**Hand-over: cordless robotic pool cleaner for above-ground pools**

I have just visited the retail group. Their customers own flat-floored above-ground pools and clean them with a pole and net. They want a robot that is dropped in, cleans the floor alone and comes out without a mess. They would take 300,000 a year.

What they asked for:
- Clean a floor of up to 80 m2, 9 m long and 3 m deep, on one charge. Run 90 minutes.
- Pick up leaves, grit to 5 mm and sand down to 0.2 mm. Hold 2 litres of debris.
- Fit a carton space of 380 x 310 x 190 mm and weigh no more than 4 kg, since children and older people will lift it.
- Be lifted by hand or with the standard hook on a 30 mm pool pole. Allow 60 N at the lifting point when it is raised level, and 90 N when it is hauled out at a slant, full of water. The water should run out and the dirt stay in.
- Be emptied and rinsed without tools.
- IP68 at full pool depth. Chlorinated water, and hours in the sun at the poolside.
- Fingers must not reach turning parts while it runs.
- Charge from the group's existing 12.6 V, 1 A charger.

Factory cost should stay under 45 euro without the charger. They were firm on this: a rival offer is close.

The maker is an ordinary household-appliance firm. It has its own assembly lines, tool room, presses and plastics shop, and regular suppliers of castings, machined parts, sheet metal, rubber, extrusions, wire goods, electronics, motors and cells.

## Design

**What moves it, and what keeps it down**

The robot must cross 9 m of floor, turn back and sweep a different strip. At 0.3 m/s, with about 0.04 m2 of frontal area, the drag is ½ x 1000 x 0.3² x 0.9 x 0.04 = 1.6 N. That is small enough to question driven wheels. They need a suction pump plus at least one geared motor, and two if the robot is to steer. A pump already throws away a jet, so I let the jet push.

One pump with a diverter would save a motor. It needs an actuator, though, so the dry space still has two moving shafts through its wall, and a valve is added. I take two identical pumps, one blowing out at each end and run in turn. They need no gears, and one set of tools serves both ends. The cost aim settles this.

I plan for 80 L/min, or 1.33 kg/s. Through a 38 x 28 mm mouth it leaves at 1.25 m/s and pushes with 1.7 N. The half-lifted outlet flap narrows the jet, and at 1.5 m/s it gives 2 N. The flap hangs from its top edge. Its own weight and the other pump's suction shut it, so hardly any water bypasses the filter there.

The jet sits 133 mm above the floor and tips the robot onto its leading wheel, 126 mm from the middle. At 2 N that takes 2 x 133 / 126 = 2.1 N of wheel load. The dry pod displaces about a litre and the plastics nearly float, so weight must be added. Two steel bars of 70 x 30 x 16 mm weigh 0.53 kg and press down with 4.5 N under water. I estimate 3 to 6 N on the wheels in all. Mild steel, zinc plated and welded dry into plastic pockets, is cheaper than stainless.

Air is expensive here: another 0.5 L of dry space would need almost 0.6 kg of steel and take the 3.4 kg robot to its 4 kg limit. Hence one tight pod for motors, battery and board.

**Two litres of dirt in 190 mm of height**

The obvious stack is a full-width tray with the pod and pumps on top. Two litres, plus 0.4 L for wheel pockets and ballast, over about 0.075 m2 is 32 mm deep. With 12 mm of ground clearance, a 3.5 mm floor, a 3 mm filter and 150 mm of pod, pumps and cover, it stands 200.5 mm high. That is too tall, and it raises the jet.

So I sink the pod into a well in the tray. The tray becomes a ring of about 2.4 L, and the top comes to 170 mm. A flat 180 µm polyester mesh covers it at z = 68. The windows in its frame add up to roughly 400 cm2, so water reaches it at 33 mm/s. The polypropylene frame is moulded over the mesh, which saves a joint.

Water enters by two 88 x 12 mm slots, set diagonally. Soft flaps over them hold the dirt in when the pump stops. A comb of ten soft fingers drags beside each slot, with gaps of 6.3 mm that let grit through.

Drains lie at both ends, behind bulkheads, on the clean side of the mesh. The handle is at the tail, so the lifted robot hangs nose down and empties through mesh and front drain.

**Wheels that need no steering motor**

Four free wheels stand in a diamond: two of 45 mm at the sides, two of 35 mm at nose and tail. The end wheels are set 1.5 mm high, so the robot rocks 0.7° and only the leading one steers. The front fork is set straight and the rear one at 5°. It runs ahead straight and comes back on an arc of 126 / tan 5° = 1.44 m radius, so the strips differ. The owner can turn either fork through 20° to suit the pool, and a 39 N spring holds it by friction. Wheels and forks are acetal, which runs on stainless axles with water as the lubricant.

**The pump and its current**

I put the head at about 0.22 m. At 2,650 rpm that gives a specific speed near 300, far beyond a radial wheel, so the impeller is a 42 mm four-bladed screw. I estimate 39.6 mN m for the water and 6 for the seals. A 36 mm brushless motor rated at 45 mN m drives it directly, with nothing to spare: the load is 1% over its rating, which stays open below. The rotor's own ball bearings carry the impeller.

The charger's 12.6 V fixes three lithium cells in series. At this load the motor draws about its rated 1.7 A, and 2.6 Ah / 1.7 A gives 1.53 h on paper, with new cells.

**Keeping 3 m of water out**

At 30 kPa the water presses the pod's lid down with 0.03 x 101 x 129 = 390 N, which helps its seal. A 3 mm silicone cord in a 2.3 mm groove is squeezed by 23%. Each 4 mm shaft passes two greased lip seals. Tub and lid are flame-retardant PC-ABS, because cells lie inside. A silicone plug in the leak-test port is meant to blow out if a cell vents.

All leads stay in the pod. Motors, battery and loom have plugs with different numbers of ways, so none can be swapped between kinds. Two folded ribbons let the lid lie beside the tub while it is plugged. The button and charging socket face down through a window in the tray's floor.

**Making and opening it**

At 300,000 a year most of the robot's own pieces are moulded: ASA for the sunlit shell, turret and cover, cheaper ABS for the chassis and pump housings. Pins and axles are cold headed from 316 wire, because chlorinated water reaches them. The inlet flaps are flat, so they are die cut from silicone sheet.

The pod is closed and leak-tested first, then the pumps go on. Outlet flaps, light guide and top cover go into the turret, the shell is screwed under it, and the pod goes in from below. The chassis gets its ballast, flaps, brushes and wheels. Then the filter is laid in and the upper body lowered.

Two side latches hold it. Each swings down on a 3 mm pin, and the owner lifts the upper body off and rinses the mesh. The latches' claws are raked 18°, so load draws them shut. If the whole 90 N were shared evenly by the two latches, each pin end would see 22.5 N at a 4.9 mm lever, or 42 MPa in bending. One end taking all 90 N would see four times that, 166 MPa, still below the 205 MPa at which annealed 316 yields.

**Check against the request**

The floor drains, stronger motor, higher-capacity cells and sun-resistant latch and chassis plastics asked for below are still missing from the model that follows, and they hold up its release.

- Carton space: met, 343 x 280 x 170 mm over drain flaps and latches, in 380 x 310 x 190 mm.
- Mass: met dry, 3.4 kg of the 4 kg allowed. Lifted level, the tray's water adds about 2.4 kg, which the missing floor drains must let out.
- Holding 2 litres: met, about 2.4 L.
- Leaves, grit and sand: to be tested. The 6.3 mm brush gaps and 0.18 mm mesh suit them. Through 20 mm slots the water would rise at only 0.38 m/s, about as fast as 5 mm grit sinks. The 12 mm slots give 0.38 x 20 / 12 = 0.63 m/s; leaves and the pump's load have to be tried with them.
- 80 m2 on one charge: missed along the walls; elsewhere, to be tested. At 18 m/min, 90 minutes and 176 mm of slot sweep 285 m2, but the paths overlap at random. The slots leave 22 mm unswept between them, and stop about 40 mm short of a side wall and, at best, 75 mm short of an end wall. That rim stays unswept whatever the test shows, so before release the retail group has to say whether it may be left to the pole and net.
- 90 minutes: to be tested. At rated current there is almost no margin, and a clogged mesh or ageing cells may use it up, so the pack needs cells of higher capacity. At a loss of 1.5 velocity heads, the 12 mm slots add 1.5 x (0.63² - 0.38²) / (2 x 9.81) = 0.02 m to the 0.2 m of head that 20 mm ones would need, and the water's 36 mN m grow with it. The motor needs 36 x 1.1 + 6 = 45.6 mN m, just over its rated 45, and the outlet vanes may add to that. A motor of higher rated torque has to be found for the same space; then current and running time have to be measured.
- Lifting at 60 and 90 N: to be tested on the handle, its screws and the claws. The pole hook has to be tried too; the opening for it is about 50 mm deep and 120 mm wide.
- Draining: missed when held level, as the tray keeps its water; nose down, to be tested. The tray's floor must get meshed drains with flaps that the pumps' suction shuts; their size has to be worked out, and tried with dirt lying on the mesh.
- Emptying without tools: met, by two latches.
- IP68 at 3 m: to be tested. The outer shaft seals lie almost flush, with only grease and a second lip behind them if silt wears them.
- Chlorine and sun: to be tested. ASA, silicone and 316 are chosen for it. The PC-ABS latches and ABS chassis weather less well, and need a UV-stabilised grade or a change to ASA. How hot the cells get in the sun has to be measured too.
- Fingers: met, by four vanes in each outlet. Two would leave up to 12.2 mm beside them, so a 12 mm test finger could just enter and a child's finger would pass. With four, (39 - 4 x 1.8) / 5 leaves gaps of 6.4 mm, too narrow for a child's 8.6 mm test finger. Two electrodes also stop the pumps out of the water. The vanes cost some flow, which has to be measured.
- Charger: to be tested. Its 12.6 V and 1 A suit the three-cell pack, but its plug has to fit the two-pin socket.
- Cost: not costed. The jet drive, paired parts, plain steel ballast and moulded pieces serve it, but parts and assembly must be priced against the 45 euro before release.

design.py (build123d, millimetres) builds the pieces and their assembly, and ends with product, the parts list, where each made piece names the folder of its shop programs. Its other words: bodies: what moves as one, the first standing still; joins: how the copies of a body hold; joints: a tree, each at 0 in the pose drawn; stops: copies that meet at the end of a range; rolls: how it runs on the floor; springs: their two ends; cables: drawn only; order: each copy with the way it comes from, and how far; show: about six seconds of the product at work; along: threaded on before the wire is fixed; limbs: a latch, tab or flap that bends as part of its piece; carries: the load of its use; yearly: how many are made in a year; spec: the ratings, loads, sizes and flows of such a product; turn: leaves its place by turning; drives: what moves each axis; tools: tool points with their payload. Part 1 of 3:

FILE: design.py
"""Cordless jet-driven pool floor cleaner: x across, y along (the nose at -y), z up."""

import math
from functools import cache
from typing import NamedTuple

from build123d import *


class Plan(NamedTuple):
    """An outline from above: its ends, its half width at y = mid, how square its front and rear are (2: an ellipse), and how it narrows in 100 mm."""

    front: float
    rear: float
    half: float
    full_front: float
    full_rear: float
    mid: float = 0
    taper: float = 0


# ---- Moulding and screws
WALL, RIB = 2.6, 1.8
DRAFT, LEAST_DRAFT, DEEP_DRAFT = 0.7, 0.55, 1.05
TIGHT = 0.02  # of a pin's plain shank in its cored hole; its knurl stands 0.2 larger
PILOT_D, CLEAR_D, BOSS_D = 2.15, 3.3, 6.6  # for 2.9 thread-forming screws
SCREW_L, LONG_SCREW_L, SHORT_SCREW_L = 9.5, 13, 8
RING_POINTS = 64

# ---- Shell and deck panel
SEAM_Z, BAND_Z = 58, 74
BAND_LOW = Plan(-170.4, 170.4, 136.4, 3.9, 3.9)
BAND_TOP = Plan(-169.8, 169.8, 135.8, 3.9, 3.9)
WAIST = Plan(-163.5, 152.5, 125, 3.8, 3.8)
WAIST_LINE = [(-164, 84), (-135, 89.5), (-70, 96), (30, 96), (152, 103)]
CREST = Plan(-151, 105, 94, 5.5, 7, 0, 0.02)
CREST_LINE = [(-151, 95), (-124, 103), (-90, 110), (-50, 116), (14, 119), (26, 122), (33, 130), (41, 144), (75, 145), (104, 137)]
DECK_Z, COLLAR_Z = 110, 142
DECK = [(-190, 77, 0), (-124, 102, 280), (-62, DECK_Z, 400), (26, DECK_Z, 24), (42, COLLAR_Z, 15), (78, COLLAR_Z, 40), (190, 100, 0)]
CREST_R = 4
SHELL_WALL, BAND_WALL, LEDGE_WALL, BAND_LEAD = 3, 2.5, 4.3, 0.8  # the band clears the chassis by about 0.7 at its corners and sides
OPENING_INSET = 4.1
DRAIN_NOTCH = [(-63, 54, 0), (63, 54, 0), (53, 68.6, 5), (-53, 68.6, 5)]
JET_NOTCH = [(-43, 108, 8), (43, 108, 8), (49, 165, 0), (-49, 165, 0)]  # the rear jet's channel
JET_NOTCH_Y = 63
PANEL = Plan(-117.5, 100, 93.5, 2.9, 2.6, -30)
PANEL_T, PANEL_END = 1.4, 4
PANEL_PEGS, STAKE_D, STAKE_H = [(x, -101) for x in (-40, 40)], 5, 1.2

# ---- Turret and top cover
LIP_Z, TOP_Z, TURRET_LOW_Z = 160, 170, 100
TURRET_LOW = Plan(-89.2, 162, 90, 2.9, 3.4, 15)
TURRET_LIP = Plan(-84, 159.5, 87.5, 2.9, 3.4, 15)
FOOT_OUT, FOOT_H, FOOT_GAP = 2.4, 3, 0.1
ROOF_Z = LIP_Z - WALL
HOLE_LOW = [(0, 94.9, 205), (62, 80, 8), (53, 131, 29), (0, 138, 200), (-53, 131, 29), (-62, 80, 8)]
HOLE_LIP = [(0, 89.7, 200), (64, 74.3, 9), (54.5, 132.5, 30), (0, 139.5, 200), (-54.5, 132.5, 30), (-64, 74.3, 9)]
HOLE_TOP = [(0, 87, 160), (80, 60, 16), (62, 139, 36), (0, 146, 200), (-62, 139, 36), (-80, 60, 16)]
HANDLE_Z = 154.6
STRUT_EDGE = [(96.5, 90, 0), (96.5, 135, 0), (99, 151, 11), (122, HANDLE_Z, 40), (190, HANDLE_Z, 0)]
TURRET_ROOM = [(-100, -100, 0), (100, -100, 0), (100, 63, 0), (62.5, 63, 2), (62.5, 79, 1.6), (53, 74.2, 12), (0, 87, 197), (-53, 74.2, 12), (-62.5, 79, 1.6), (-62.5, 63, 2), (-100, 63, 0)]
STRUT_ROOM = [(-85, 60, 0), (85, 60, 0), (80.4, 106, 150), (61, 152.5, 45), (0, 157.4, 150), (-61, 152.5, 45), (-80.4, 106, 150)]
STRUT_CORE = [(-66.8, 55, 0), (66.8, 55, 0), (66.2, 77, 20), (56.6, 134.5, 32), (0, 141.9, 202), (-56.6, 134.5, 32), (-66.2, 77, 20)]
COVER_WALL, COVER_BEVEL = 2.8, 9.5
CROWN_Y, CROWN_ALONG_R, CROWN_ACROSS_R = 60, 3000, 950
DIMPLE_AT, DIMPLE_R, DIMPLE_RISE, DIMPLE_SPLAY = (59.5, 78, 161.6), 15, 8.5, 6  # a trough runs out ahead of each corner of the handle's opening
SLOT_Y, SLOT_L, SLOT_W = 63, 18.5, 3.3
LENS_L, GUIDE_T, RUN_Z, BEND_R, RISE_R, GUIDE_RIBS = 15, 3, 152.5, 13, 16, (24, 44)  # the light guide
GUIDE_FOOT_Z = RUN_Z + GUIDE_T / 2 - BEND_R - 1
VENT_Y, VENT_D = -79.6, 1.5
AIR_HOLES, AIR_HOLE_D = [(x, 30) for x in (-25, 25)], 4  # they let the air out of the turret as it sinks
COVER_SCREWS = [(x, y) for x in (-46, 46) for y in (-50, 50)]
HANDLE_SCREWS = [(side * x, y) for x, y in ((53, 136), (69, 110)) for side in (-1, 1)]
HANDLE_RIB, HANDLE_RIB_Z = [(-44, 140.4, 0), (0, 153.6, 150), (44, 140.4, 0), (44, 142.5, 0), (0, 155.7, 152), (-44, 142.5, 0)], 165
STRUT_RIB = [(74, 76), (68, 110), (52.2, 135.5), (53.8, 136.5), (70, 110), (76, 76)]  # in the cover, through the handle's screws
WELL_Z, HANDLE_SEAT_Z, TOWER_CORE_D = 154, 157, 6.8
SHELL_SCREWS = [(x, y, z) for side in (-1, 1) for x, y, z in ((72 * side, -32, DECK_Z), (72 * side, 54, COLLAR_Z))]

# ---- Outlet flaps, in their own frame: the hinge on x, outward -y
FLAP_Y, FLAP_Z, FLAP_LEAN, FLAP_OPEN = 84.7, 158.2, 5, 75
FLAP = [(-31.5, -42.8, 9), (31.5, -42.8, 9), (40.4, 2, 0), (-40.4, 2, 0)]
FLAP_FACE, FLAP_FACET, SEAT_BACK, SEAT_R = 1.6, 26.5, 0.9, 200
KNUCKLE_X, KNUCKLE_W, FLAP_BAR_D = 18.3, 4.3, 3
CAP_W, CAP_REACH = 7.6, 4.2
MOUTH_W, MOUTH_H = 38, 28  # 80 L/min leave at 1.5 m/s or more and push with 2 to 2.5 N

# ---- Latches, at +x
LATCH_X, LATCH_Z, LATCH_R, LATCH_OPEN = 136.8, 52.5, 3.2, 182
LATCH = [(-58, 54.2, 13), (58, 54.2, 13), (70.5, 68, 10), (43, 94.8, 14), (-43, 94.8, 14), (-70.5, 68, 10)]
LATCH_FACE = [(139.4, 45), (139.4, 76), (132, 98)]
LATCH_PANEL = [(-54, 56, 7), (54, 56, 7), (62, 65, 8), (49, 76, 14), (-49, 76, 14), (-62, 65, 8)]
LATCH_BACK = [(135.3, 45), (135.3, 79), (132.6, 85), (124.6, 98)]
LATCH_BOW_R, LATCH_WALL, BARREL_L, EAR_L = 1400, 2.2, 61.2, 5.6
LUG_Y, LUG_W, LUG_TOP = 32.7, 3.6, 57.2
LATCH_BED, LATCH_BED_R = [(132.8, 28), (133.35, 48.5), (133.25, 59)], 2000  # the open latch hangs against it, and bears 17 below its pin
LATCH_PIN_D, LATCH_PIN_L = 3, 70
SCOOP, SCOOP_EDGE_R = [(150, -92, 0), (150, 92, 0), (122.4, 35, 8), (122.4, -35, 8)], 3
GRIP_X, GRIP_DIP, GRIP_W = 130.6, 1.1, 26  # the latch's lip is thinnest at its middle, where it leaves 10 for a fingertip
LEDGE_X = 132.9
CATCH_X, CATCH_W, CATCH_H, CATCH_RAMP = 127, 7, 2.3, 32  # at a friction of 0.3 to 0.6 a finger opens it with 9 to 20 N and shuts it with 6 to 8
HOOK_W, HOOK_T, HOOK_TIP, HOOK_GAP, HOOK_WINDOW, HOOK_LIFT = 24, 1.1, 123.6, 0.4, 12, 6
CLAW_Y, CLAW_W, CLAW_T, CLAW_TIP, CLAW_GAP, CLAW_RAKE = 32, 14, 2.9, 130, 0.27, 18  # raked past the pin, so that the load draws the latch shut

# ---- Chassis: rings of (z, half length, half width)
CHASSIS_FULL, PARTING_Z, RIM_Z = 4, 48.5, 68
BOTTOM_Z, FLOOR_Z = 12, 15.5
CHASSIS_RINGS = [(BOTTOM_Z, 148, 119), (17, 156.3, 127.3), (32, 161.8, 131.2), (PARTING_Z, 165.3, 133.2), (RIM_Z, 165.05, 132.95)]
TRAY_RINGS = [(FLOOR_Z, 147.2, 118.2), (19.1, 154, 125), (32.5, 158.9, 128.3), (PARTING_Z, 162.4, 130.4), (RIM_Z, 162.7, 130.65)]
PAD = [(-69, 23, 0), (69, 23, 0), (72, PARTING_Z, 0), (71.8, 57.7, 0), (30.9, 57.7, 0), (30.8, PARTING_Z, 0), (-30.8, PARTING_Z, 0), (-30.9, 57.7, 0), (-71.8, 57.7, 0), (-72, PARTING_Z, 0)]
PAD_RINGS = [(22, 162, 129.3), (34, 163, 132.7), (PARTING_Z, 166, 134.9), (SEAM_Z, 165.8, 134.75)]
WELL, WELL_WALL = (100, 128, 18), 2.7
SEAT, SEAT_GAP = (86, 114, 10), 0.3
BULKHEAD_Y = 140
BULKHEAD = [(86, BULKHEAD_Y - 0.9, 9), (112, 165.1, 0), (110.8, 166.3, 0), (85.3, BULKHEAD_Y + 0.8, 7.3)]  # its right half
INLET_X, INLET_Y, INLET, INLET_Z = 55, 90, (88, 12, 5), 24  # 80 L/min rise through the two slots at 0.63 m/s, faster than 5 mm grit sinks
STRIP_Y, STRIP_PITCH, STRIP_T, INLET_FLAP_T, INLET_OPEN = 106, 40, 2.4, 1.5, 60
INLET_HINGE = INLET[1] / 2 + 3.5
SPIGOT_D, SPIGOT_H = 5.4, 1.2  # the strip squeezes its flap by a fifth
BRUSH_Y, BRUSH_L, BRUSH_T, BRUSH_FINGERS, FINGER_W, BRUSH_PITCH = 70.6, 88, 0.9, 10, 3, 34  # grit to 6 mm passes between the fingers to the slot
BRUSH_TIP_Z = -0.45  # drawn straight; the floor bends the fingers back, and the robot's rock presses the leading brush 1.4 into it
STUD_D, STUD_HEAD_D, STUD_TAIL_D, STUD_TAIL = 3, 4.2, 2, 11
BALLAST, BALLAST_PLAY, BALLAST_X, BALLAST_Y, BALLAST_WALL, WELD_H = (70, 30, 16), 0.45, -63, 90, 2.1, 0.3
SKIRT_H, SKIRT_PLAY, SKIRT_LEAD = 2, 0.25, 5  # of a ballast cover, round its pocket
DRAIN = [(-52, 42, 8), (52, 42, 8), (55.5, 56, 14), (52, 67.6, 5), (-52, 67.6, 5), (-55.5, 56, 14)]
DRAIN_SEAT_Y, DRAIN_T, DRAIN_HINGE_Z, DRAIN_OPEN = 165.5, 6, 60.5, 30
DRAIN_WEB = 0.9  # 100 mm of water open the flap by 20 degrees
WEEPS, WEEP_D = [(x, y) for x in (-35, 35) for y in (-144, 144)], 2.5  # they empty the sumps under the drains
DRAIN_STUDS = [(x, 64.2) for x in (-36, 0, 36)]
DRAIN_WINDOW, DRAIN_WINDOW_Z, DRAIN_WINDOW_PITCH = (26, 11, 3), 52, 29.5
DRAIN_GROOVES, DRAIN_GROOVE_PITCH = 18, 4.7

# ---- Wheels and forks
SIDE_X, SIDE_D, SIDE_POCKET, SIDE_ROOF_Z = 103, 45, (28.6, 54, 5), 50
GUIDE_Y, GUIDE_D, GUIDE_POCKET, GUIDE_ROOF_Z = 126, 35, (37, 46, 12), 41
GUIDE_RISE = 1.5  # the robot rocks 0.7 degrees each way on its side wheels, and the jet presses the leading guide wheel down
GUIDE_Z = GUIDE_D / 2 + GUIDE_RISE
WHEEL_W, FORK_GAP, FORK_W, FORK_PLATE, AXLE_D = 16, 17, 23, 3, 4
SOCKET, SOCKET_Z = (18, 11, 0.5), 61
STEM_D, SLEEVE_D, SLEEVE_Z, PEG_R, PEG_D, SKEW = 8, 12.6, 50, 10.5, 3, 20
SKEWS = (0, 5)  # as the forks are set at the works: straight ahead, and astern in an arc of 1.4 m radius
SPRING_WIRE, SPRING_D, SPRING_COILS, SPRING_FREE, SPRING_FITTED = 1.4, 11.5, 2.5, 11.5, 8.5  # its 39 N hold the fork with 0.1 N m
STEM_TOP, WASHER_D, WASHER_T = SLEEVE_Z + SPRING_FITTED, 12, 1

# ---- Filter
FILTER_T, MESH_T, FILTER_INSET, FILTER_BAR = 3, 0.3, 3.3, 5
FILTER_TOP = RIM_Z + FILTER_T
CATCH_Z, COLLAR_TOP = FILTER_TOP + WALL, FILTER_TOP + 8
HOOK_Z = CATCH_Z + HOOK_GAP + HOOK_T / 2
FILTER_XS, FILTER_YS = (-54, 0, 54), (-73, 0, 73)

# ---- Sealed pod
POD, POD_WALL, POD_Z, LID_Z = (96, 124, 16), 3.5, 20, 103
POD_FLOOR_Z, LID_TOP = POD_Z + POD_WALL, LID_Z + POD_WALL
FLANGE, FLANGE_T = (124, 152, 30), 4
POD_RIB, LID_RIB_Z = 2.2, 112.5  # at 30 kPa the motors sink by 0.2
SEAL_PATH, SEAL_CORD, GROOVE_W, GROOVE_DEPTH = (101, 129, 18.5), 3, 3.8, 2.3
LID_SCREWS = [*((x, y) for x in (-57, 57) for y in (-42, 0, 42)), *((x, y) for x in (-24, 24) for y in (-71, 71))]
POD_EARS = [(x, y) for x in (-69, 69) for y in (-10, 34)]
KEY_AT, KEY_D, KEY_H = (57, -26), 4, 6  # a peg that lets the lid on one way round only
RELIEF_AT, RELIEF_D = (-33, 24), 8  # the port for the leak test
BUNG_TIGHT, BUNG_L, BUNG_LAND, BUNG_WALL, BUNG_FLOOR = 1, 5.8, 2.8, 1.4, 1.2  # the relief plug, of 50 Shore A
PANEL_HOLE_D, PORT_FLANGE_D, PORT_FLANGE_T = 12.2, 17.5, 1.8  # for M12 panel parts
RING_CORD, RING_SEAT = 1.5, 1.15
BUTTON_AT, CHARGE_AT = (24, -47), (-24, 47)
TETHER_L, TETHER_W, TETHER_T = 26, 6, 1.5
TETHER_AT, TETHER_Z = (CHARGE_AT[0] + TETHER_L, CHARGE_AT[1]), POD_Z - PORT_FLANGE_T - SPIGOT_H
ELECTRODE_AT, ELECTRODE_D, ELECTRODE_L, ELECTRODE_PLAIN, ELECTRODE_HEAD_D = (-24, -47), 4, 14, 5.5, 8.6  # M4 beyond its plain length
TAG_Z, TAG_T, TAG_REACH, TAG_BARREL_D = POD_FLOOR_Z + 3, 0.6, 11, 2.8
BATTERY = (58, 72, 22)  # three 18650 cells side by side, with their protection board, in a sleeve
STRAP_X, STRAP_FOOT_Z, STRAP_W, FOAM_T, FOAM_FITTED = 38, 33, 16, 2, 1.4
BALLAST_RIM_Z = FLOOR_Z + BALLAST[2] + FOAM_FITTED - WELD_H
LOOM_X, LOOM_Y, CORE_D = 37.5, -17, 1.4  # where the tub's six cores rise through the strap's foot
PIPE_D, PIPE_HOLE_D, PIPE_Z, PIPE_COLLAR = 4, 5, 93.4, 1.5

# ---- Pumps
PUMP_X, PUMP_Y = -22, -36
MOTOR_D, MOTOR_L, MOTOR_PILOT_D, MOTOR_PCD, SHAFT_D, SHAFT_FLAT = 36, 50, 13, 25, 4, 1.6  # the 3650 motor's face: two M3 on 25
ROTOR_THREAD_L = 5
BRACKET_T, BRACKET_PITCH, BRACKET_TURN, BRACKET_Z = 2, 47, -45, 98
SHAFT_SEAL_D, SHAFT_SEAL_H, SHAFT_SEAL_Z = 12, 4, 104.5  # two radial shaft seals 4 x 12 x 4 on each shaft, with grease between them
SEAL_TOP, SHAFT_LEAD = SHAFT_SEAL_Z + 2 * SHAFT_SEAL_H, 0.45
PUMP_FLOOR_Z, PUMP_Z, PUMP_WALL = 116.5, 119, 2.4
NARROWS_Z, THROAT_Z = PUMP_FLOOR_Z + 1.8, 129  # where the bell mouth ends, and the throat's rim
IMPELLER_D, TIP_GAP, HUB_D, HUB_L, HUB_CAP, HUB_NOSE = 42, 0.8, 10, 8, 2.6, 1  # 80 L/min take 40 mN m at 2650 rpm
BLADES, BLADE_WRAP, BLADE_PITCH, BLADE_LEAN = 4, 75, (30, 48), 4  # the pitch, in mm a turn, grows from the leading to the trailing edge
BLADE_ROOT_T, BLADE_TIP_T, BLADE_EDGE = 2.2, 1.4, 0.6  # at its two edges a blade keeps this share of its thickness
EYE_D, SHAFT_TOP = IMPELLER_D + 2 * TIP_GAP, THROAT_Z - 1
SCROLL = [(-MOUTH_W / 2, -100, 0), (MOUTH_W / 2, -100, 0), (MOUTH_W / 2, -68, 40), (15, -48, 60), (15, -3, 35), (-51.5, -3, 31), (-51.5, -62, 27), (-12, -62, 3), (-MOUTH_W / 2, -74, 10)]
VANE_PITCH, VANE_Y, VANE_L = 8.2, -76, 9  # gaps of 6.4 stop a child's finger
PUMP_PLATE = [(-33, -100, 0), (33, -100, 0), (33, -60, 4), (40, -56, 4), (40, -12, 6), (58, 0, 6), (58, 48, 14), (33, 67, 2)]
PUMP_POSTS = [(33, -48), (-33, 48), (-49, -5), (49, 5)]
PUMP_PEGS = [(30, -24), (-30, 24)]

# ---- Board and plugs
BOARD = [(4, -54, 2), (40, -54, 6), (40, 14, 2), (-4, 14, 3), (-4, 54, 2), (-40, 54, 6), (-40, -14, 2), (4, -14, 3)]
BOARD_Z, BOARD_T, BOARD_HOLE_D = 90, 1.6, 3.2
BOARD_SCREWS = [(34, -48), (-34, 48), (34, 8), (-34, -8)]
PLUG_PITCH, HEADER_H, PLUG_H = 2.5, 7, 9.8  # JST XH
HEADERS = {"battery": (32, -3, 4), "front motor": (18, -49, 3), "rear motor": (-18, 49, 3), "loom": (30, -13, 6)}  # each kind of lead has its own number of ways

HALF_TURNS = [Rot(0, 0, 0), Rot(0, 0, 180)]
FLAP_AXES = [turn * Pos(0, -FLAP_Y, FLAP_Z) for turn in HALF_TURNS]
FLAP_PLACES = [axis * Rot(-FLAP_LEAN, 0, 0) for axis in FLAP_AXES]
PUMPS = [turn * Pos(PUMP_X, PUMP_Y) for turn in HALF_TURNS]
BRACKETS = [pump * Rot(0, 0, BRACKET_TURN) for pump in PUMPS]
BRACKET_SCREWS = [bracket * Pos(side * BRACKET_PITCH / 2, 0) for bracket in BRACKETS for side in (-1, 1)]
STRIP_SCREWS = [turn * Pos(INLET_X + side * STRIP_PITCH / 2, STRIP_Y) for turn in HALF_TURNS for side in (-1, 1)]
BALLASTS = [turn * Pos(BALLAST_X, BALLAST_Y) for turn in HALF_TURNS]
BRUSH_STUDS = [turn * Pos(INLET_X + k * BRUSH_PITCH, BRUSH_Y) for turn in HALF_TURNS for k in (-1, 0, 1)]
SIDES = [turn * Pos(SIDE_X, 0) for turn in HALF_TURNS]
GUIDES = [turn * Pos(0, -GUIDE_Y) for turn in HALF_TURNS]
ELECTRODES = [turn * Pos(*ELECTRODE_AT) for turn in HALF_TURNS]
TAGS = [ELECTRODES[0], ELECTRODES[1] * Rot(0, 0, 140)]
ALONG = Plane((0, 0, 0), x_dir=(1, 0, 0), z_dir=(0, -1, 0))


# ---------------------------------------------------------------- Drawing aids
def slope(degrees):
    return math.tan(math.radians(degrees))


def height(line, y):
    """The height of a side line at y, eased over its corners."""

    def straight(y):
        a, b = next(((a, b) for a, b in zip(line, line[1:]) if y <= b[0]), line[-2:])
        return a[1] + (b[1] - a[1]) * (y - a[0]) / (b[0] - a[0])

    return sum(straight(y + step) for step in range(-8, 9, 2)) / 9


def ring(plan, z, inset=0.0):
    """Points round a plan, from its rear; z is a height, or a side line of (y, z)."""
    points = []
    for k in range(RING_POINTS):
        u, v = -math.sin(2 * math.pi * k / RING_POINTS), math.cos(2 * math.pi * k / RING_POINTS)
        full, reach = (plan.full_rear, plan.rear - plan.mid) if v > 0 else (plan.full_front, plan.mid - plan.front)
        size = (abs(u) ** full + abs(v) ** full) ** (-1 / full)
        y = plan.mid + (reach - inset) * size * v
        points.append(Vector((plan.half - inset) * size * u * (1 - plan.taper * y / 100), y, height(z, y) if isinstance(z, list) else z))
    return points


def loop(points):
    """A smooth closed curve through a ring's points, in eight lengths."""
    at, span = lambda k: points[k % RING_POINTS], RING_POINTS // 8
    way = lambda k: ((at(k + 1) - at(k - 1)) * 8 - at(k + 2) + at(k - 2)) / 12
    starts = range(span // 2, RING_POINTS, span)
    return Wire([Edge.make_spline([at(k + i) for i in range(span + 1)], [way(k), way(k + span)], parameters=list(range(span + 1)), scale=False) for k in starts])


def skin(*bands):
    """A solid from bands of rings, each band smooth and with a crease to the next; the first and last rings are flat."""
    faces = [Face(loop(bands[0][0])), Face(loop(bands[-1][-1]))]
    for band in bands:
        wires = [loop(points) for points in band]
        faces += Shell.make_loft(wires).faces() if len(band) > 2 else [Face.make_surface_from_curves(*pair) for pair in zip(*(wire.edges() for wire in wires))]
    return Solid(Shell(faces)).fix()


def upright(plan, low, high, inset=0.0, lean=0.0):
    """A plan drawn up from low to high, leaning in by so much on the way."""
    return skin([ring(plan, low, inset), ring(plan, high, inset + lean)])


def outline(corners, grow=0.0):
    """A face from corners (u, v, radius), anticlockwise, grown all round by so much."""
    marks = []
    for before, (u, v, radius), after in zip([corners[-1], *corners], corners, [*corners[1:], corners[0]]):
        a, b = Vector(u - before[0], v - before[1]).normalized(), Vector(after[0] - u, after[1] - v).normalized()
        turn = math.atan2(a.cross(b).Z, a.dot(b))
        out, side = Vector(a.Y + b.Y, -a.X - b.X).normalized(), math.copysign(1, turn)
        tip = Vector(u, v) + out * (grow / math.cos(turn / 2))
        radius = radius and max(radius + side * grow, 0.3)
        lead = radius * abs(math.tan(turn / 2))
        marks.append((tip - a * lead, tip - out * (side * radius * (1 / math.cos(turn / 2) - 1)), tip + b * lead, radius))
    edges = []
    for (start, middle, end, radius), following in zip(marks, [*marks[1:], marks[0]]):
        edges += [Edge.make_three_point_arc(start, middle, end)] if radius else []
        edges.append(Edge.make_line(end, following[0]))
    return Face(Wire(edges))


def oblong(width, length, radius=0, u=0, v=0):
    return [(u + a * width / 2, v + b * length / 2, radius) for a, b in ((-1, -1), (1, -1), (1, 1), (-1, 1))]


def sharp(points):
    """Corners from points; one that has a radius keeps it."""
    return [(*point, 0)[:3] for point in points]


def mirrored(half):
    """An outline from its right half."""
    return [*sharp(half), *((-u, v, radius) for u, v, radius in sharp(half)[::-1])]


def lofted(*sections, plane=Plane.XY):
    """A solid ruled through sections (corners, height over the plane, growth)."""
    return Solid.make_loft([(plane.offset(z) * outline(corners, grow)).outer_wire() for corners, z, grow in sections], ruled=True)


def drafted(corners, root, tip, grow=0.0, draft=DRAFT, plane=Plane.XY):
    """A prism with this outline at its tip, which widens by its draft toward its root."""
    return lofted((corners, root, grow + abs(tip - root) * slope(draft)), (corners, tip, grow), plane=plane)


def prism(corners, low, high, grow=0.0, plane=Plane.XY):
    return Solid.extrude(plane.offset(low) * outline(corners, grow), plane.z_dir * (high - low))


def across(corners, grow=0.0):
    """A side outline of (y, z, radius), drawn out across the robot."""
    return prism(corners, -200, 200, grow, Plane.YZ)


def along(corners, front, rear, grow=0.0):
    """An end outline of (x, z, radius), drawn out along the robot."""
    return prism(corners, -rear, -front, grow, ALONG)


def post(d, root, tip, draft=DRAFT):
    """A round boss or core pin, d across at its tip."""
    return Solid.make_cone(d / 2 + abs(tip - root) * slope(draft), d / 2, abs(tip - root), Plane((0, 0, root), x_dir=(1, 0, 0), z_dir=(0, 0, tip - root)))


def pilot(mouth, end):
    """The cored hole for a thread-forming screw."""
    return post(PILOT_D, mouth, end, LEAST_DRAFT)


def rod(d, low, high, plane=Plane.XY):
    return Solid.make_cylinder(d / 2, high - low, plane.offset(low))


def turned(profile):
    """A solid of revolution about z, from (r, z)."""
    return Solid.revolve(Face(Wire.make_polygon([(r, 0, z) for r, z in profile])), 360, Axis.Z)


def stud(grip):
    """A rubber stud for a wall so thick. Its tail stands 8 through the hole before the head meets it, and the head is drawn through by the tail."""
    neck, head, tail, cone = STUD_D / 2, STUD_HEAD_D / 2, STUD_TAIL_D / 2, grip + 3
    return turned([(0, -0.5), (neck, -0.5), (neck, grip), (head, grip), (head, grip + 0.5), (tail, cone), (tail - 0.15, cone + STUD_TAIL), (0, cone + STUD_TAIL)])


def stud_hole(depth):
    """A stud's hole, up z from the face that it enters, with a lead-in."""
    r = STUD_D / 2
    return turned([(0, -1), (r + 1.6, -1), (r, 0.6), (r, depth), (0, depth)])


# ---------------------------------------------------------------- Skin
@cache
def under_deck(grow=0.0):
    return across([(DECK[0][0], 0, 0), (DECK[-1][0], 0, 0), *DECK[::-1]], grow)


@cache
def under_handle(grow=0.0):
    return across([(STRUT_EDGE[-1][0], STRUT_EDGE[0][1], 0), *STRUT_EDGE[::-1]], grow)


def shoulder_rings(inset):
    """The shell's waist and crest, moved in square to its face."""
    band, waist, crest = ring(BAND_TOP, BAND_Z), ring(WAIST, WAIST_LINE), ring(CREST, CREST_LINE)
    return [[p - (row[(k + 1) % RING_POINTS] - row[k - 1]).cross(crest[k] - below[k]).normalized() * inset for k, p in enumerate(row)] for row, below in ((waist, band), (crest, waist))]


def shell_body(low, band, inset=0.0):
    """An upright band, and the shoulder over it, which runs on above the deck."""
    waist, crest = shoulder_rings(inset)
    return skin([low, band], [band, waist, crest], [crest, [Vector(0.9 * p.X, 0.9 * p.Y, TOP_Z) for p in crest]])


def scoops(grow=0.0):
    """The finger pockets behind the latches."""
    return [turn * drafted(SCOOP, 112, CATCH_Z - grow, grow, 1.5) for turn in HALF_TURNS]


def band_notches():
    """Where the latches and the drain flaps lie in the shell's band; under the ledge a latch's notch goes right through it."""
    latch = [(-67.5, 50, 0), (67.5, 50, 0), (67.1, 72.5, 10), (56, 83.5, 0), (-56, 83.5, 0), (-67.1, 72.5, 10)]
    ledge = prism(oblong(2 * LEDGE_X, 200), FILTER_TOP, DECK_Z)
    return [turn * cut for turn in HALF_TURNS for cut in (prism(latch, LEDGE_X - BAND_WALL, 200, plane=Plane.YZ) - ledge, along(DRAIN_NOTCH, 158, 230))]


def shell_room(wall):
    """The room under the shell's shoulder and deck, behind a wall so thick."""
    ledge = wall * LEDGE_WALL / SHELL_WALL
    body = shell_body(ring(BAND_TOP, RIM_Z, ledge - 0.2), ring(BAND_TOP, BAND_Z - 1, ledge), wall)
    return (body & under_deck(-wall)).cut(*scoops(wall * WALL / SHELL_WALL), along(JET_NOTCH, JET_NOTCH_Y - 6, 200, wall))


@cache
def turret_body(inset=0.0):
    return skin([ring(TURRET_LOW, TURRET_LOW_Z, inset), ring(TURRET_LIP, LIP_Z, inset)])


def turret_room(gap=0.0):
    """The room in the turret, less a gap."""
    top = ring(TURRET_LIP, ROOF_Z - 2.5, WALL + gap - 0.3)
    walls = skin([ring(TURRET_LOW, TURRET_LOW_Z - 1, WALL + gap), top], [top, ring(TURRET_LIP, ROOF_Z, WALL + gap + 2)])
    return walls & drafted(TURRET_ROOM, TURRET_LOW_Z - 2, LIP_Z, -gap, FLAP_LEAN)


def handle_hole(grow=0.0):
    return lofted((HOLE_LOW, TURRET_LOW_Z, grow), (HOLE_LIP, LIP_Z, grow), (HOLE_LIP, LIP_Z + 1, grow))


def under_turret():
    """All that lies under the turret's lower edge; a tongue of it closes the shell's rear channel."""
    return (under_deck(FOOT_GAP) - along(JET_NOTCH, JET_NOTCH_Y, 200, -0.3)).fuse(under_handle())


def crown_height(x, y):
    return TOP_Z - x**2 / (2 * CROWN_ACROSS_R) - (y - CROWN_Y) ** 2 / (2 * CROWN_ALONG_R)


def crown(drop=0.0):
    """All that lies under the top cover's crowned face."""
    reach, axis = 170, Axis((0, 0, TOP_Z - CROWN_ACROSS_R), (0, 1, 0))
    top, sag = TOP_Z - drop, reach**2 / (2 * CROWN_ALONG_R)
    front, rear = (0, CROWN_Y - reach, top - sag), (0, CROWN_Y + reach, top - sag)
    section = Wire([Edge.make_three_point_arc(front, (0, CROWN_Y, top), rear), *Wire.make_polygon([rear, (0, rear[1], 140), (0, front[1], 140), front], close=False).edges()])
    return Solid.revolve(Face(section).rotate(axis, -7), 14, axis)


def cover_body(wall=0.0):
    """The top cover's bevelled, crowned form round the handle's opening, or the room in it."""
    rise = 12
    body = upright(TURRET_LIP, LIP_Z - wall, LIP_Z + rise - wall, 0.5 * wall, COVER_BEVEL)
    opening = lofted((HOLE_LIP, LIP_Z - 4, wall), (HOLE_LIP, LIP_Z + 1.2 - wall * 0.45, wall), (HOLE_TOP, TOP_Z + 0.5 - wall * 0.45, wall))
    return (body & crown(wall)) - opening


def dimples(grow=0.0):
    """Two round-ended troughs, deepest at the handle's opening."""
    (x, y, z), r = DIMPLE_AT, DIMPLE_R + grow
    half = Wire([Edge.make_circle(r, Plane.XZ, -90, 0), *Wire.make_polygon([(r, 0, 0), (r, 0, 70), (0, 0, 70), (0, 0, -r)], close=False).edges()])
    trough = Rot(90 - DIMPLE_RISE, 0, 90) * Solid.revolve(Face(half), 360, Axis.Z)
    return [Pos(side * x, y, z + DIMPLE_R) * Rot(0, 0, side * DIMPLE_SPLAY) * trough for side in (-1, 1)]


def behind_seat(apex):
    """All that lies behind an outlet flap's curved seat, in the flap's frame."""
    return Pos(0, apex + SEAT_R) * Rot(0, 0, 90) * rod(2 * SEAT_R, -70, 10)


def chassis_rings(rings, inset=0.0):
    return [ring(Plan(-length, length, width, CHASSIS_FULL, CHASSIS_FULL), z, inset) for z, length, width in rings]


def chassis_body(rings, inset=0.0):
    rows = chassis_rings(rings, inset)
    return skin(rows[:2], rows[1:4], rows[3:])


def latch_body(inset=0.0):
    """All that lies behind the latch's bowed face."""
    centre = LATCH_FACE[0][0] - LATCH_BOW_R
    axis = Axis((centre, 0, 0), (0, 0, 1))
    section = Face(Wire.make_polygon([(110, 0, LATCH_FACE[0][1]), *((x - inset, 0, z) for x, z in LATCH_FACE), (110, 0, LATCH_FACE[-1][1])]))
    return Solid.revolve(section.rotate(axis, -4), 8, axis)


def latch_bed():
    """A shallow hollow in the chassis's pad, a little flatter than the latch's face."""
    axis = Axis((LATCH_X + LATCH_BED_R, 0, 0), (0, 0, 1))
    section = Face(Wire.make_polygon([(150, 0, LATCH_BED[0][1]), *((x, 0, z) for x, z in LATCH_BED), (150, 0, LATCH_BED[-1][1])]))
    return Solid.revolve(section.rotate(axis, -4), 8, axis)


def behind_latch():
    return along(sharp([(100, 20), (LATCH_BACK[0][0], 20), *LATCH_BACK[1:], (LATCH_BACK[-1][0], 120), (100, 120)]), -110, 110)


# ---------------------------------------------------------------- Upper body
def panel_area(gap=0.0):
    """The crescent ahead of the turret, grown by a gap."""
    crescent = upright(PANEL, 90, 120, -gap) - upright(TURRET_LOW, 89, 121, 1.8 + gap)
    return crescent & prism(oblong(240, 200, 0, 0, PANEL_END + gap - 100), 80, 130)


def rake(x):
    """The height of the lips on the shell's ledge that the latch's claws hook behind."""
    return CATCH_Z + (x - CLAW_TIP + 0.5) * slope(CLAW_RAKE)


def deck_edges(body):
    """Where the flat and curved faces of a body's deck meet its sides."""
    deck = body.faces().filter_by(lambda face: face.geom_type in (GeomType.PLANE, GeomType.CYLINDER) and face.normal_at().Z > 0.1)
    sides = {edge for face in body.faces() - deck for edge in face.edges()}
    return [edge for face in deck for edge in face.edges() if edge in sides]


def make_shell():
    with BuildPart() as shell:
        add(shell_body(ring(BAND_LOW, SEAM_Z), ring(BAND_TOP, BAND_Z)))
        add(under_deck(), mode=Mode.INTERSECT)
        fillet(deck_edges(shell.part), CREST_R)
        add(scoops(), mode=Mode.SUBTRACT)
        add(band_notches(), mode=Mode.SUBTRACT)
        fillet(shell.edges().filter_by(lambda e: SCOOP[2][0] - 2 < abs(e.center().X) < CLAW_TIP and abs(e.center().Y) < 60 and e.center().Z > 85), SCOOP_EDGE_R)
        add(along(JET_NOTCH, JET_NOTCH_Y - 12, 200), mode=Mode.SUBTRACT)
        # the band takes the filter's rim, and a ledge over it presses the rim down
        mouth, throat = ring(BAND_LOW, SEAM_Z - 1, BAND_WALL - 1.5 * BAND_LEAD), ring(BAND_LOW, SEAM_Z + 2, BAND_WALL)
        add(skin([mouth, throat], [throat, ring(BAND_LOW, FILTER_TOP, BAND_WALL + 0.25)]), mode=Mode.SUBTRACT)
        add(shell_room(SHELL_WALL), mode=Mode.SUBTRACT)
        add(panel_area(0.15) - under_deck(-PANEL_T), mode=Mode.SUBTRACT)
        add(shell_opening(), mode=Mode.SUBTRACT)
        with Locations(*HALF_TURNS):
            run, top = 1 / slope(CATCH_RAMP), CATCH_Z + CATCH_H
            catch = [(CATCH_X - run / 2, CATCH_Z - 0.5), (LEDGE_X - 0.2, CATCH_Z - 0.5), (CATCH_X + run * CATCH_H + 0.7, top), (CATCH_X + run * CATCH_H, top)]
            add(along(sharp(catch), -CATCH_W / 2, CATCH_W / 2))
        with Locations(*HALF_TURNS), GridLocations(1, 2 * CLAW_Y, 1, 2):
            edge = LEDGE_X - 0.1
            lip = [(CLAW_TIP - 2, rake(CLAW_TIP - 2)), (edge, rake(CLAW_TIP - 2)), (edge, rake(edge))]
            add(along(sharp(lip), -CLAW_W / 2 - 1, CLAW_W / 2 + 1))
        with Locations(*SHELL_SCREWS):
            add(rod(CLEAR_D, -5, 1), mode=Mode.SUBTRACT)
        with Locations(*PANEL_PEGS):
            add(rod(STUD_D + 0.1, 95, DECK_Z), mode=Mode.SUBTRACT)
    return shell.part


def shell_opening():
    """The opening under the turret, with a tab at each of its screws."""
    rear = [(-100, -100, 0), (100, -100, 0), (100, JET_NOTCH_Y, 0), (41, JET_NOTCH_Y, 2), (41, 81.5, 0), (0, 90.5, 150), (-41, 81.5, 0), (-41, JET_NOTCH_Y, 2), (-100, JET_NOTCH_Y, 0)]
    tabs = [prism(oblong(40, 13 if z == DECK_Z else 36, 5, x + math.copysign(14, x), y if z == DECK_Z else y + 11.5), z - 12, z + 6) for x, y, z in SHELL_SCREWS]
    return (upright(TURRET_LOW, 95, 150, OPENING_INSET - 0.2, 0.7) & drafted(rear, 90, 155, 0, LEAST_DRAFT)).cut(*tabs)


def plain_panel():
    with BuildPart() as panel:
        add(panel_area())
        add(under_deck(), mode=Mode.INTERSECT)
        add(under_deck(-PANEL_T), mode=Mode.SUBTRACT)
    return panel.part


def make_deck_panel():
    """The turret's foot holds its inner edge; two pegs are heat-staked under the shell."""
    heads = under_deck(-SHELL_WALL) - under_deck(-SHELL_WALL - STAKE_H)
    pegs = under_deck(-PANEL_T / 2) - under_deck(-SHELL_WALL - STAKE_H / 2)
    with BuildPart() as panel:
        add(plain_panel())
        add([layer & Pos(x, y) * rod(d, 90, DECK_Z) for x, y in PANEL_PEGS for layer, d in ((pegs, STUD_D - 0.1), (heads, STAKE_D))])
    return panel.part


def knuckle():
    """A lug whose slot takes the outlet flap's bar from above."""
    slot = across([(-1.65, -1.65, 1.6), (1.65, -1.65, 1.6), (1.65, 3, 0), (-1.65, 3, 0)])
    return drafted(oblong(KNUCKLE_W, 6.6, 0, 0, 0.4), -3.8, LIP_Z - FLAP_Z) - slot


def strut_pocket():
    """The hollow of the handle and its struts, open under the top cover."""
    room = drafted(STRUT_ROOM, LIP_Z + 1, 130) - drafted(STRUT_CORE, 129, LIP_Z + 2)
    return (room & across(sharp([(68.2, 128), (180, 128), (180, LIP_Z + 3), (65.2, LIP_Z + 3)]))).cut(under_deck(WALL), under_handle(2.2))


def make_turret():
    with BuildPart() as turret:
        add(turret_body(-FOOT_OUT) & under_deck(FOOT_H))
        fillet(deck_edges(turret.part), FOOT_OUT - 0.2)
        add(turret_body())
        add(under_turret(), mode=Mode.SUBTRACT)
        add(handle_hole(), mode=Mode.SUBTRACT)
        with Locations(*FLAP_PLACES):
            # a bezel that fades out toward the hinge, and in it the seat and the step that the flap's top swings into
            bezel = Pos(0, 0, -44) * Rot(-2.6, 0, 0) * Pos(0, 0, 44) * behind_seat(-1.2)
            add((along(FLAP, -5, 8, 4) & bezel & prism(oblong(100, 30), -60, -9)) - behind_seat(1.6))
            add(drafted(FLAP, 6, -5.5, 0.3, FLAP_LEAN + 1, ALONG) - behind_seat(SEAT_BACK), mode=Mode.SUBTRACT)
            add(along(oblong(2 * FLAP_FACET + 2, 6, 0, 0, 1.9), -6, 8) - behind_seat(2 * SEAT_BACK), mode=Mode.SUBTRACT)
        add(turret_room(), mode=Mode.SUBTRACT)
        add(strut_pocket(), mode=Mode.SUBTRACT)
        add(drafted(HANDLE_RIB, HANDLE_Z + 1, HANDLE_RIB_Z))
        add(mouths(), mode=Mode.SUBTRACT)
        with Locations(*FLAP_AXES), GridLocations(2 * KNUCKLE_X, 1, 2, 1):
            add(knuckle())
        # towers for the shell and the pod, cored from above
        towers = [*SHELL_SCREWS, *((x, y, LID_TOP) for x, y in POD_EARS)]
        add([Pos(x, y) * post(BOSS_D + 0.4, z + LONG_SCREW_L - 1, z) for x, y, z in towers])
        add([Pos(x, y) * post(TOWER_CORE_D + 3.6, ROOF_Z + 1, z + LONG_SCREW_L - 2) for x, y, z in towers])
        add([Pos(x, y) * post(TOWER_CORE_D, LIP_Z + 1, z + LONG_SCREW_L) for x, y, z in towers], mode=Mode.SUBTRACT)
        with Locations(*towers):
            add(pilot(-1, LONG_SCREW_L - 2), mode=Mode.SUBTRACT)
        with Locations(*COVER_SCREWS):
            add(post(BOSS_D + 4.6, ROOF_Z + 1, WELL_Z))
            add(post(BOSS_D + 0.4, LIP_Z + 1, WELL_Z + 2.4), mode=Mode.SUBTRACT)
            add(rod(CLEAR_D, WELL_Z - 1, LIP_Z), mode=Mode.SUBTRACT)
        # sockets that key the handle's halves together
        add([Pos(x, y) * post(9.6, HANDLE_Z - 3, LIP_Z) - under_handle(1) for x, y in HANDLE_SCREWS])
        with Locations(*HANDLE_SCREWS):
            add(post(6.2, HANDLE_Z - 4, HANDLE_SEAT_Z), mode=Mode.SUBTRACT)
            add([rod(CLEAR_D, HANDLE_Z, LIP_Z), post(BOSS_D - 0.2, LIP_Z + 1, HANDLE_SEAT_Z + 1.8)], mode=Mode.SUBTRACT)
        with Locations(*AIR_HOLES):
            add(rod(AIR_HOLE_D, ROOF_Z - 1, LIP_Z + 1), mode=Mode.SUBTRACT)
        # the light guide lies in two notched ribs, and rises through a slot in the roof
        with Locations(*((0, y) for y in GUIDE_RIBS)):
            add(drafted(oblong(9, RIB), ROOF_Z + 1, RUN_Z + 0.5))
            add(drafted(oblong(GUIDE_T + 0.2, 4), RUN_Z, RUN_Z + GUIDE_T + 0.1, 0, 4), mode=Mode.SUBTRACT)
        add(prism(oblong(SLOT_W, LENS_L + 3, 0, 0, SLOT_Y - 1.3), ROOF_Z - 1, LIP_Z + 1), mode=Mode.SUBTRACT)
    return turret.part


def mouths():
    return [place * drafted(oblong(MOUTH_W, MOUTH_H, 3, 0, PUMP_Z + MOUTH_H / 2 - FLAP_Z), 14, -8, -0.2, 1, ALONG) for place in FLAP_AXES]


def knuckle_cap():
    """It shuts the lug's slot; its lip stops the open flap."""
    swing, top = math.radians(FLAP_OPEN + FLAP_LEAN), LIP_Z - FLAP_Z
    lip = [(-reach, (FLAP_FACE - reach * math.cos(swing)) / math.sin(swing)) for reach in (CAP_REACH, 3.15)]
    section = [*lip, (-3.15, top), (2.5, top), (2.5, top + 1), (5.4, top + 3.7), (-CAP_REACH, top + 1.8)]
    return prism(sharp(section), -CAP_W / 2, CAP_W / 2, plane=Plane.YZ)


def make_top_cover():
    with BuildPart() as cover:
        add(cover_body())
        add(dimples(), mode=Mode.SUBTRACT)
        crowned = max(cover.faces().filter_by(lambda face: face.center().Z > LIP_Z + 5), key=lambda face: face.area)
        fillet(crowned.edges(), 3)
        with Locations(*FLAP_AXES), GridLocations(2 * KNUCKLE_X, 1, 2, 1):
            add(knuckle_cap())
        add(cover_body(COVER_WALL).cut(*dimples(COVER_WALL)), mode=Mode.SUBTRACT)
        add([Pos(x, y) * post(BOSS_D - 0.4, crown_height(x, y) - 1.2, WELL_Z + 2.4) for x, y in COVER_SCREWS])
        with Locations(*COVER_SCREWS):
            add(pilot(WELL_Z, WELL_Z + SCREW_L + 1), mode=Mode.SUBTRACT)
        rib = drafted(sharp(STRUT_RIB[::-1]), TOP_Z, LIP_Z) & crown(COVER_WALL / 2)
        add([side.cut(*dimples(1)) for side in (rib, rib.mirror(Plane.YZ))])
        add([Pos(x, y) * post(BOSS_D - 0.4, crown_height(x, y) - 1.2, HANDLE_SEAT_Z + 1.8) for x, y in HANDLE_SCREWS])
        with Locations(*HANDLE_SCREWS):
            add(pilot(HANDLE_SEAT_Z, HANDLE_SEAT_Z + SHORT_SCREW_L + 0.6), mode=Mode.SUBTRACT)
        with BuildSketch(Plane.XY.offset(LIP_Z)), Locations((0, SLOT_Y)):
            SlotOverall(SLOT_L, SLOT_W, rotation=90)
        extrude(amount=12, mode=Mode.SUBTRACT)
        with Locations((0, VENT_Y)):
            add(rod(VENT_D, LIP_Z - 1, TOP_Z), mode=Mode.SUBTRACT)
    return cover.part


def make_status_window():
    """A light guide from the pipe to the slot. Its two bends are so wide that most of the light meets their walls at over 57 degrees, and stays inside under water too."""
    half, front, rear, top = GUIDE_T / 2, SLOT_Y - LENS_L / 2, SLOT_Y + LENS_L / 2, TOP_Z - 0.6
    under = [(half, GUIDE_FOOT_Z, 0), (half, RUN_Z, BEND_R - half), (rear, RUN_Z, RISE_R), (rear, top, 0.6)]
    over = [(front, top, 0.6), (front, RUN_Z + GUIDE_T, 2 * GUIDE_T), (-half, RUN_Z + GUIDE_T, BEND_R + half), (-half, GUIDE_FOOT_Z, 0)]
    with BuildPart() as guide:
        with BuildSketch(Plane.YZ):
            add(outline(under + over))
        extrude(amount=half, both=True)
    return guide.part


def flap_section():
    """A flat face between two swept-back wings."""
    wing = FLAP[2][0] + 1
    return sharp([(-FLAP_FACET, -FLAP_FACE), (FLAP_FACET, -FLAP_FACE), (wing, 2.6), (wing, 8), (-wing, 8), (-wing, 2.6)])


def make_outlet_flap():
    with BuildPart() as flap:
        with BuildSketch(Plane.XY.offset(2)):
            add(outline(flap_section()))
        extrude(amount=-50)
        add(behind_seat(SEAT_BACK - 0.2), mode=Mode.SUBTRACT)
        add(along([*FLAP[:2], (40.2, 1, 5), (FLAP_FACET, 1.8, 0), (-FLAP_FACET, 1.8, 0), (-40.2, 1, 5)], -5, 10), mode=Mode.INTERSECT)
        with BuildSketch(Plane.YZ):
            with BuildLine():
                nose = CenterArc((0, 0), FLAP_FACE, 64, 116)
                Polyline(nose @ 1, (-3, 0), (-3, 4), (8, 4), (8, -2.1), nose @ 0)
            make_face()
        extrude(amount=50, both=True, mode=Mode.SUBTRACT)
        with BuildSketch(ALONG):
            with GridLocations(2 * KNUCKLE_X, 1, 2, 1):
                Rectangle(KNUCKLE_W + 0.7, 10.4)
            with GridLocations(2 * KNUCKLE_X + 10.2, 1, 2, 1):
                Rectangle(1.1, 10)
        extrude(amount=8, both=True, mode=Mode.SUBTRACT)
        with GridLocations(2 * KNUCKLE_X, 1, 2, 1):
            add(rod(FLAP_BAR_D, -3.5, 3.5, Plane.YZ))
    return flap.part


def make_latch():
    with BuildPart() as latch:
        add(drafted(LATCH, 120, 141, -0.3, 2, Plane.YZ))
        add(latch_body(), mode=Mode.INTERSECT)
        fillet(latch.edges().filter_by(lambda e: abs(e.center().Z - LATCH_FACE[1][1]) < 0.01 and abs(e.center().Y) < 1), 12)
        fillet(latch.edges().filter_by(lambda e: e.bounding_box().min.X > 130 and (abs(e.center().Y) > 1 or not 60 < e.center().Z < 90)), 1.4)
        add(drafted(LATCH_PANEL, 138, 141, 0, 25, Plane.YZ) & latch_body(-0.6) & along(oblong(20, 20.5, 0, 138, 65.6), -80, 80))
        add(drafted(LATCH, 119, 141, -0.3 - LATCH_WALL, 2, Plane.YZ) & latch_body(LATCH_WALL), mode=Mode.SUBTRACT)
        add(behind_latch(), mode=Mode.SUBTRACT)
        add(finger_notch(), mode=Mode.SUBTRACT)
        with Locations((LATCH_X, 0, LATCH_Z)):
            add([rod(2 * LATCH_R, -BARREL_L / 2, BARREL_L / 2, ALONG), along(sharp([(-1.5, 0), (2.6, 0), (2.6, 4), (-1.5, 3.5)]), -BARREL_L / 2, BARREL_L / 2)])
            add([rod(LATCH_PIN_D + 0.3, -40, 40, ALONG), along(sharp([(-4, -1.75), (0, -1.55), (0, 1.55), (-4, 1.75)]), EAR_L - BARREL_L / 2, BARREL_L / 2 - EAR_L)], mode=Mode.SUBTRACT)
            with GridLocations(1, 2 * LUG_Y, 1, 2):
                add(along(oblong(12, 10.8), -LUG_W / 2 - 0.3, LUG_W / 2 + 0.3), mode=Mode.SUBTRACT)
        # two claws behind lips on the shell's ledge carry the tray; between them the hook's loop springs 0.9 over the catch
        with GridLocations(1, 2 * CLAW_Y, 1, 2):
            add(drafted(oblong(CLAW_W, CLAW_T, 0, 0, rake(CLAW_TIP) + CLAW_GAP + CLAW_T / 2), 137.7, CLAW_TIP, 0, LEAST_DRAFT, Plane.YZ))
        add(claw_notches(), mode=Mode.SUBTRACT)
        add(drafted(oblong(HOOK_W, HOOK_T, 0, 0, HOOK_Z), 138, HOOK_TIP, 0, LEAST_DRAFT, Plane.YZ))
        add(hook_window(), mode=Mode.SUBTRACT)
    return latch.part


def finger_notch():
    half = [(GRIP_X + GRIP_DIP, GRIP_W / 2, 6), (GRIP_X, GRIP_W / 2 + 4, 6), (GRIP_X, 28, 6), (115, 42, 0)]
    return prism([*((x, -y, radius) for x, y, radius in half[::-1]), *half], 90, 100)


def hook_window(low=CATCH_Z - 0.5):
    edge, root = CATCH_X + HOOK_GAP / slope(CATCH_RAMP), LEDGE_X + 0.4
    return prism(oblong(root - edge, HOOK_WINDOW, 1, (edge + root) / 2, 0), low, HOOK_Z + HOOK_T)


def claw_notches(low=CATCH_Z - 1):
    """The raked undersides of the claws."""
    tip, root = CLAW_TIP - 1, LEDGE_X + 0.4
    notch = sharp([(tip, low), (root, low), (root, rake(root) + CLAW_GAP), (tip, rake(tip) + CLAW_GAP)])
    return [along(notch, y - CLAW_W / 2 - 1, y + CLAW_W / 2 + 1) for y in (-CLAW_Y, CLAW_Y)]

# ---------------------------------------------------------------- Chassis
def chassis_hollows(grow=0.0):
    """What opens from below: wheel pockets, inlets and the window under the pod."""
    low = BOTTOM_Z - 1
    return [
        *(place * drafted(oblong(*SIDE_POCKET), low, SIDE_ROOF_Z + grow, grow) for place in SIDES),
        *(place * drafted(oblong(*GUIDE_POCKET), low, GUIDE_ROOF_Z + grow, grow) for place in GUIDES),
        *(turn * drafted(oblong(*INLET, INLET_X, INLET_Y), low, INLET_Z, grow, 1.5) for turn in HALF_TURNS),
        drafted(oblong(*SEAT), low, POD_Z - SEAT_GAP, grow, 1.5),
    ]


def fork_holes():
    """The side forks' sockets, and the guide forks' bores and skew slots."""
    ends = [Rot(0, 0, turn) * Pos(PEG_R, 0) for turn in (1.1, SKEW / 2, SKEW - 1.1)]
    with BuildSketch(Plane.XY.offset(GUIDE_ROOF_Z - 1)) as slot:
        with BuildLine():
            arc = ThreePointArc(*(end.position for end in ends))
        SlotArc(arc, PEG_D + 0.5)
    skew = Solid.extrude(slot.face().moved(Plane.XY.offset(GUIDE_ROOF_Z - 1).location), (0, 0, 1 + WALL))
    sockets = [place * drafted(oblong(*SOCKET), SIDE_ROOF_Z - 1, SOCKET_Z) for place in SIDES]
    return sockets + [place * hole for place in GUIDES for hole in (post(STEM_D + 0.3, GUIDE_ROOF_Z - 1, SLEEVE_Z, LEAST_DRAFT), skew)]


def drain_holes():
    windows = [drafted(oblong(*DRAIN_WINDOW, k * DRAIN_WINDOW_PITCH, DRAIN_WINDOW_Z), 170, 158, 0, 1, ALONG) for k in (-1, 0, 1)]
    studs = [Pos(x, -DRAIN_SEAT_Y, z) * Rot(-90, 0, 0) * stud_hole(7.5) for x, z in DRAIN_STUDS]
    return [turn * hole for turn in HALF_TURNS for hole in windows + studs]


def ballast_mouth():
    """The opening of a weight's pocket, at its rim."""
    play = BALLAST_PLAY + (BALLAST_RIM_Z - FLOOR_Z) * slope(DRAFT)
    return oblong(BALLAST[0] + 2 * play, BALLAST[1] + 2 * play, play + 0.3)


def make_chassis():
    with BuildPart() as chassis:
        add(chassis_body(CHASSIS_RINGS))
        pads = chassis_rings(PAD_RINGS)
        add((skin(pads[:3], pads[2:]) & across(PAD)).cut(prism(oblong(200, 400), 0, 100), *(turn * latch_bed() for turn in HALF_TURNS)))
        with Locations(*HALF_TURNS):
            add(drafted(DRAIN, 160.5, DRAIN_SEAT_Y, -0.8, 5, ALONG))
        add(chassis_body(TRAY_RINGS), mode=Mode.SUBTRACT)
        inside = mid_wall()
        # the well for the pod, and a bulkhead before each drain
        add(drafted(oblong(*WELL), FLOOR_Z - 1, RIM_Z, WELL_WALL, DEEP_DRAFT))
        add(drafted(oblong(*WELL), RIM_Z + 1, FLOOR_Z, 0, DEEP_DRAFT), mode=Mode.SUBTRACT)
        add([inside & turn * drafted(mirrored(BULKHEAD), FLOOR_Z - 1, RIM_Z, 0, DEEP_DRAFT) for turn in HALF_TURNS])
        add([inside & housing for housing in chassis_hollows(WALL)])
        add([place * drafted(oblong(*SOCKET), SIDE_ROOF_Z + 1, SOCKET_Z, 2) for place in SIDES])
        add([place * post(SLEEVE_D, GUIDE_ROOF_Z + 1, SLEEVE_Z) for place in GUIDES])
        # a bar under the root of each inlet flap, and a closed pocket for each ballast weight
        add([turn * drafted(oblong(STRIP_PITCH + 16, RIB, 0, INLET_X, STRIP_Y - 1), FLOOR_Z - 1, INLET_Z) for turn in HALF_TURNS])
        with Locations(*BALLASTS):
            add(drafted(ballast_mouth(), FLOOR_Z - 1, BALLAST_RIM_Z, BALLAST_WALL))
            add(lofted((oblong(*BALLAST[:2], 0.3), FLOOR_Z, BALLAST_PLAY), (ballast_mouth(), BALLAST_RIM_Z, 0)), mode=Mode.SUBTRACT)
        with Locations(*WEEPS):
            add(rod(WEEP_D, BOTTOM_Z - 1, FLOOR_Z + 1), mode=Mode.SUBTRACT)
        with Locations(*STRIP_SCREWS):
            add(post(BOSS_D, FLOOR_Z - 1, INLET_Z))
            add(pilot(INLET_Z + 1, BOTTOM_Z + 2), mode=Mode.SUBTRACT)
        add(chassis_hollows(), mode=Mode.SUBTRACT)
        add([*fork_holes(), *drain_holes()], mode=Mode.SUBTRACT)
        with Locations(*BRUSH_STUDS):
            add(Pos(0, 0, BOTTOM_Z) * stud_hole(FLOOR_Z - BOTTOM_Z), mode=Mode.SUBTRACT)
        lug = [(132, PARTING_Z, 0), (LATCH_X + LATCH_R, PARTING_Z, 0), (LATCH_X + LATCH_R - 0.1, LUG_TOP, LATCH_R), (132, LUG_TOP, 0)]
        with Locations(*HALF_TURNS), GridLocations(1, 2 * LUG_Y, 1, 2):
            add(along(lug, -5, 5) & drafted(oblong(20, LUG_W - 0.2, 0, LATCH_X, 0), PARTING_Z - 1, SEAM_Z))
            add(Pos(LATCH_X, 0, LATCH_Z) * rod(LATCH_PIN_D - TIGHT, -3, 3, ALONG), mode=Mode.SUBTRACT)
    return chassis.part


@cache
def mid_wall():
    """The tray, out to the middle of its wall."""
    return chassis_body([tuple((a + b) / 2 for a, b in zip(outer, inner)) for outer, inner in zip(CHASSIS_RINGS, TRAY_RINGS)])


def hinge_groove():
    web = DRAIN_WEB - DRAIN_SEAT_Y - DRAIN_T
    return across([(web, DRAIN_HINGE_Z - 1, 0.9), (-160, DRAIN_HINGE_Z - 1.4, 0), (-160, DRAIN_HINGE_Z + 1.4, 0), (web, DRAIN_HINGE_Z + 1, 0.9)])


def make_drain_flap():
    """It hangs on three studs, and bends at the groove behind its face."""
    face = DRAIN_SEAT_Y + DRAIN_T
    with BuildPart() as flap:
        add(drafted(DRAIN, DRAIN_SEAT_Y, face, -0.3, 3.4, ALONG))
        fillet(flap.faces().sort_by(Axis.Y)[0].edges(), 1.2)
        add(hinge_groove(), mode=Mode.SUBTRACT)
        with BuildSketch(ALONG.offset(face)), Locations((0, 47.6)), GridLocations(DRAIN_GROOVE_PITCH, 1, DRAIN_GROOVES, 1):
            SlotOverall(6.5, 1.3, rotation=110)
        extrude(amount=-0.6, mode=Mode.SUBTRACT)
        for x, z in DRAIN_STUDS:
            add(Pos(x, -DRAIN_SEAT_Y, z) * Rot(-90, 0, 0) * stud(3.2))
    return flap.part


def make_inlet_flap():
    with BuildPart() as flap:
        with BuildSketch():
            add(outline(inlet_flap_outline()))
            with Locations((0, STRIP_Y - INLET_Y)), GridLocations(STRIP_PITCH, 1, 2, 1):
                Circle(SPIGOT_D / 2 + 0.1, mode=Mode.SUBTRACT)
        extrude(amount=INLET_FLAP_T)
    return flap.part


def inlet_flap_outline():
    long, wide, root, tail = INLET[0] / 2 + 2.6, INLET[1] / 2 + 2.6, STRIP_PITCH / 2 + 8, STRIP_Y - INLET_Y + 6.2
    return [(-long, -wide, 8), (long, -wide, 8), (long, wide, 8), (root, wide, 2), (root, tail, 4), (-root, tail, 4), (-root, wide, 2), (-long, wide, 8)]


def make_flap_strip():
    """Its screws clamp two spigots, which pass through the soft flap."""
    with BuildPart() as strip:
        with BuildSketch():
            RectangleRounded(STRIP_PITCH + 16, 8, 3)
        extrude(amount=STRIP_T)
        chamfer(strip.faces().sort_by(Axis.Z)[-1].edges(), 0.6)
        with GridLocations(STRIP_PITCH, 1, 2, 1):
            add(post(SPIGOT_D, 1, -SPIGOT_H))
            add(rod(CLEAR_D, -SPIGOT_H, STRIP_T), mode=Mode.SUBTRACT)
    return strip.part


def make_brush():
    """A comb of soft fingers under a back that three studs hold to the chassis."""
    pitch = (BRUSH_L - FINGER_W - 1.3) / (BRUSH_FINGERS - 1)
    with BuildPart() as brush:
        with BuildSketch(ALONG), Locations((0, BRUSH_TIP_Z)), GridLocations(pitch, 1, BRUSH_FINGERS, 1):
            Rectangle(FINGER_W, BOTTOM_Z - BRUSH_TIP_Z - 1, align=(Align.CENTER, Align.MIN))
        extrude(amount=BRUSH_T / 2, both=True)
        add(lofted(*((oblong(BRUSH_L, 2.4, 0, 0, BOTTOM_Z - 1.2), y, grow) for y, grow in ((-2.8, -0.05), (0, 0), (2.8, -0.05))), plane=ALONG))
        with Locations((0, 0, BOTTOM_Z)), GridLocations(BRUSH_PITCH, 1, 3, 1):
            add(stud(FLOOR_Z - BOTTOM_Z))
    return brush.part


def make_ballast():
    with BuildPart() as weight:
        Box(*BALLAST)
    return weight.part
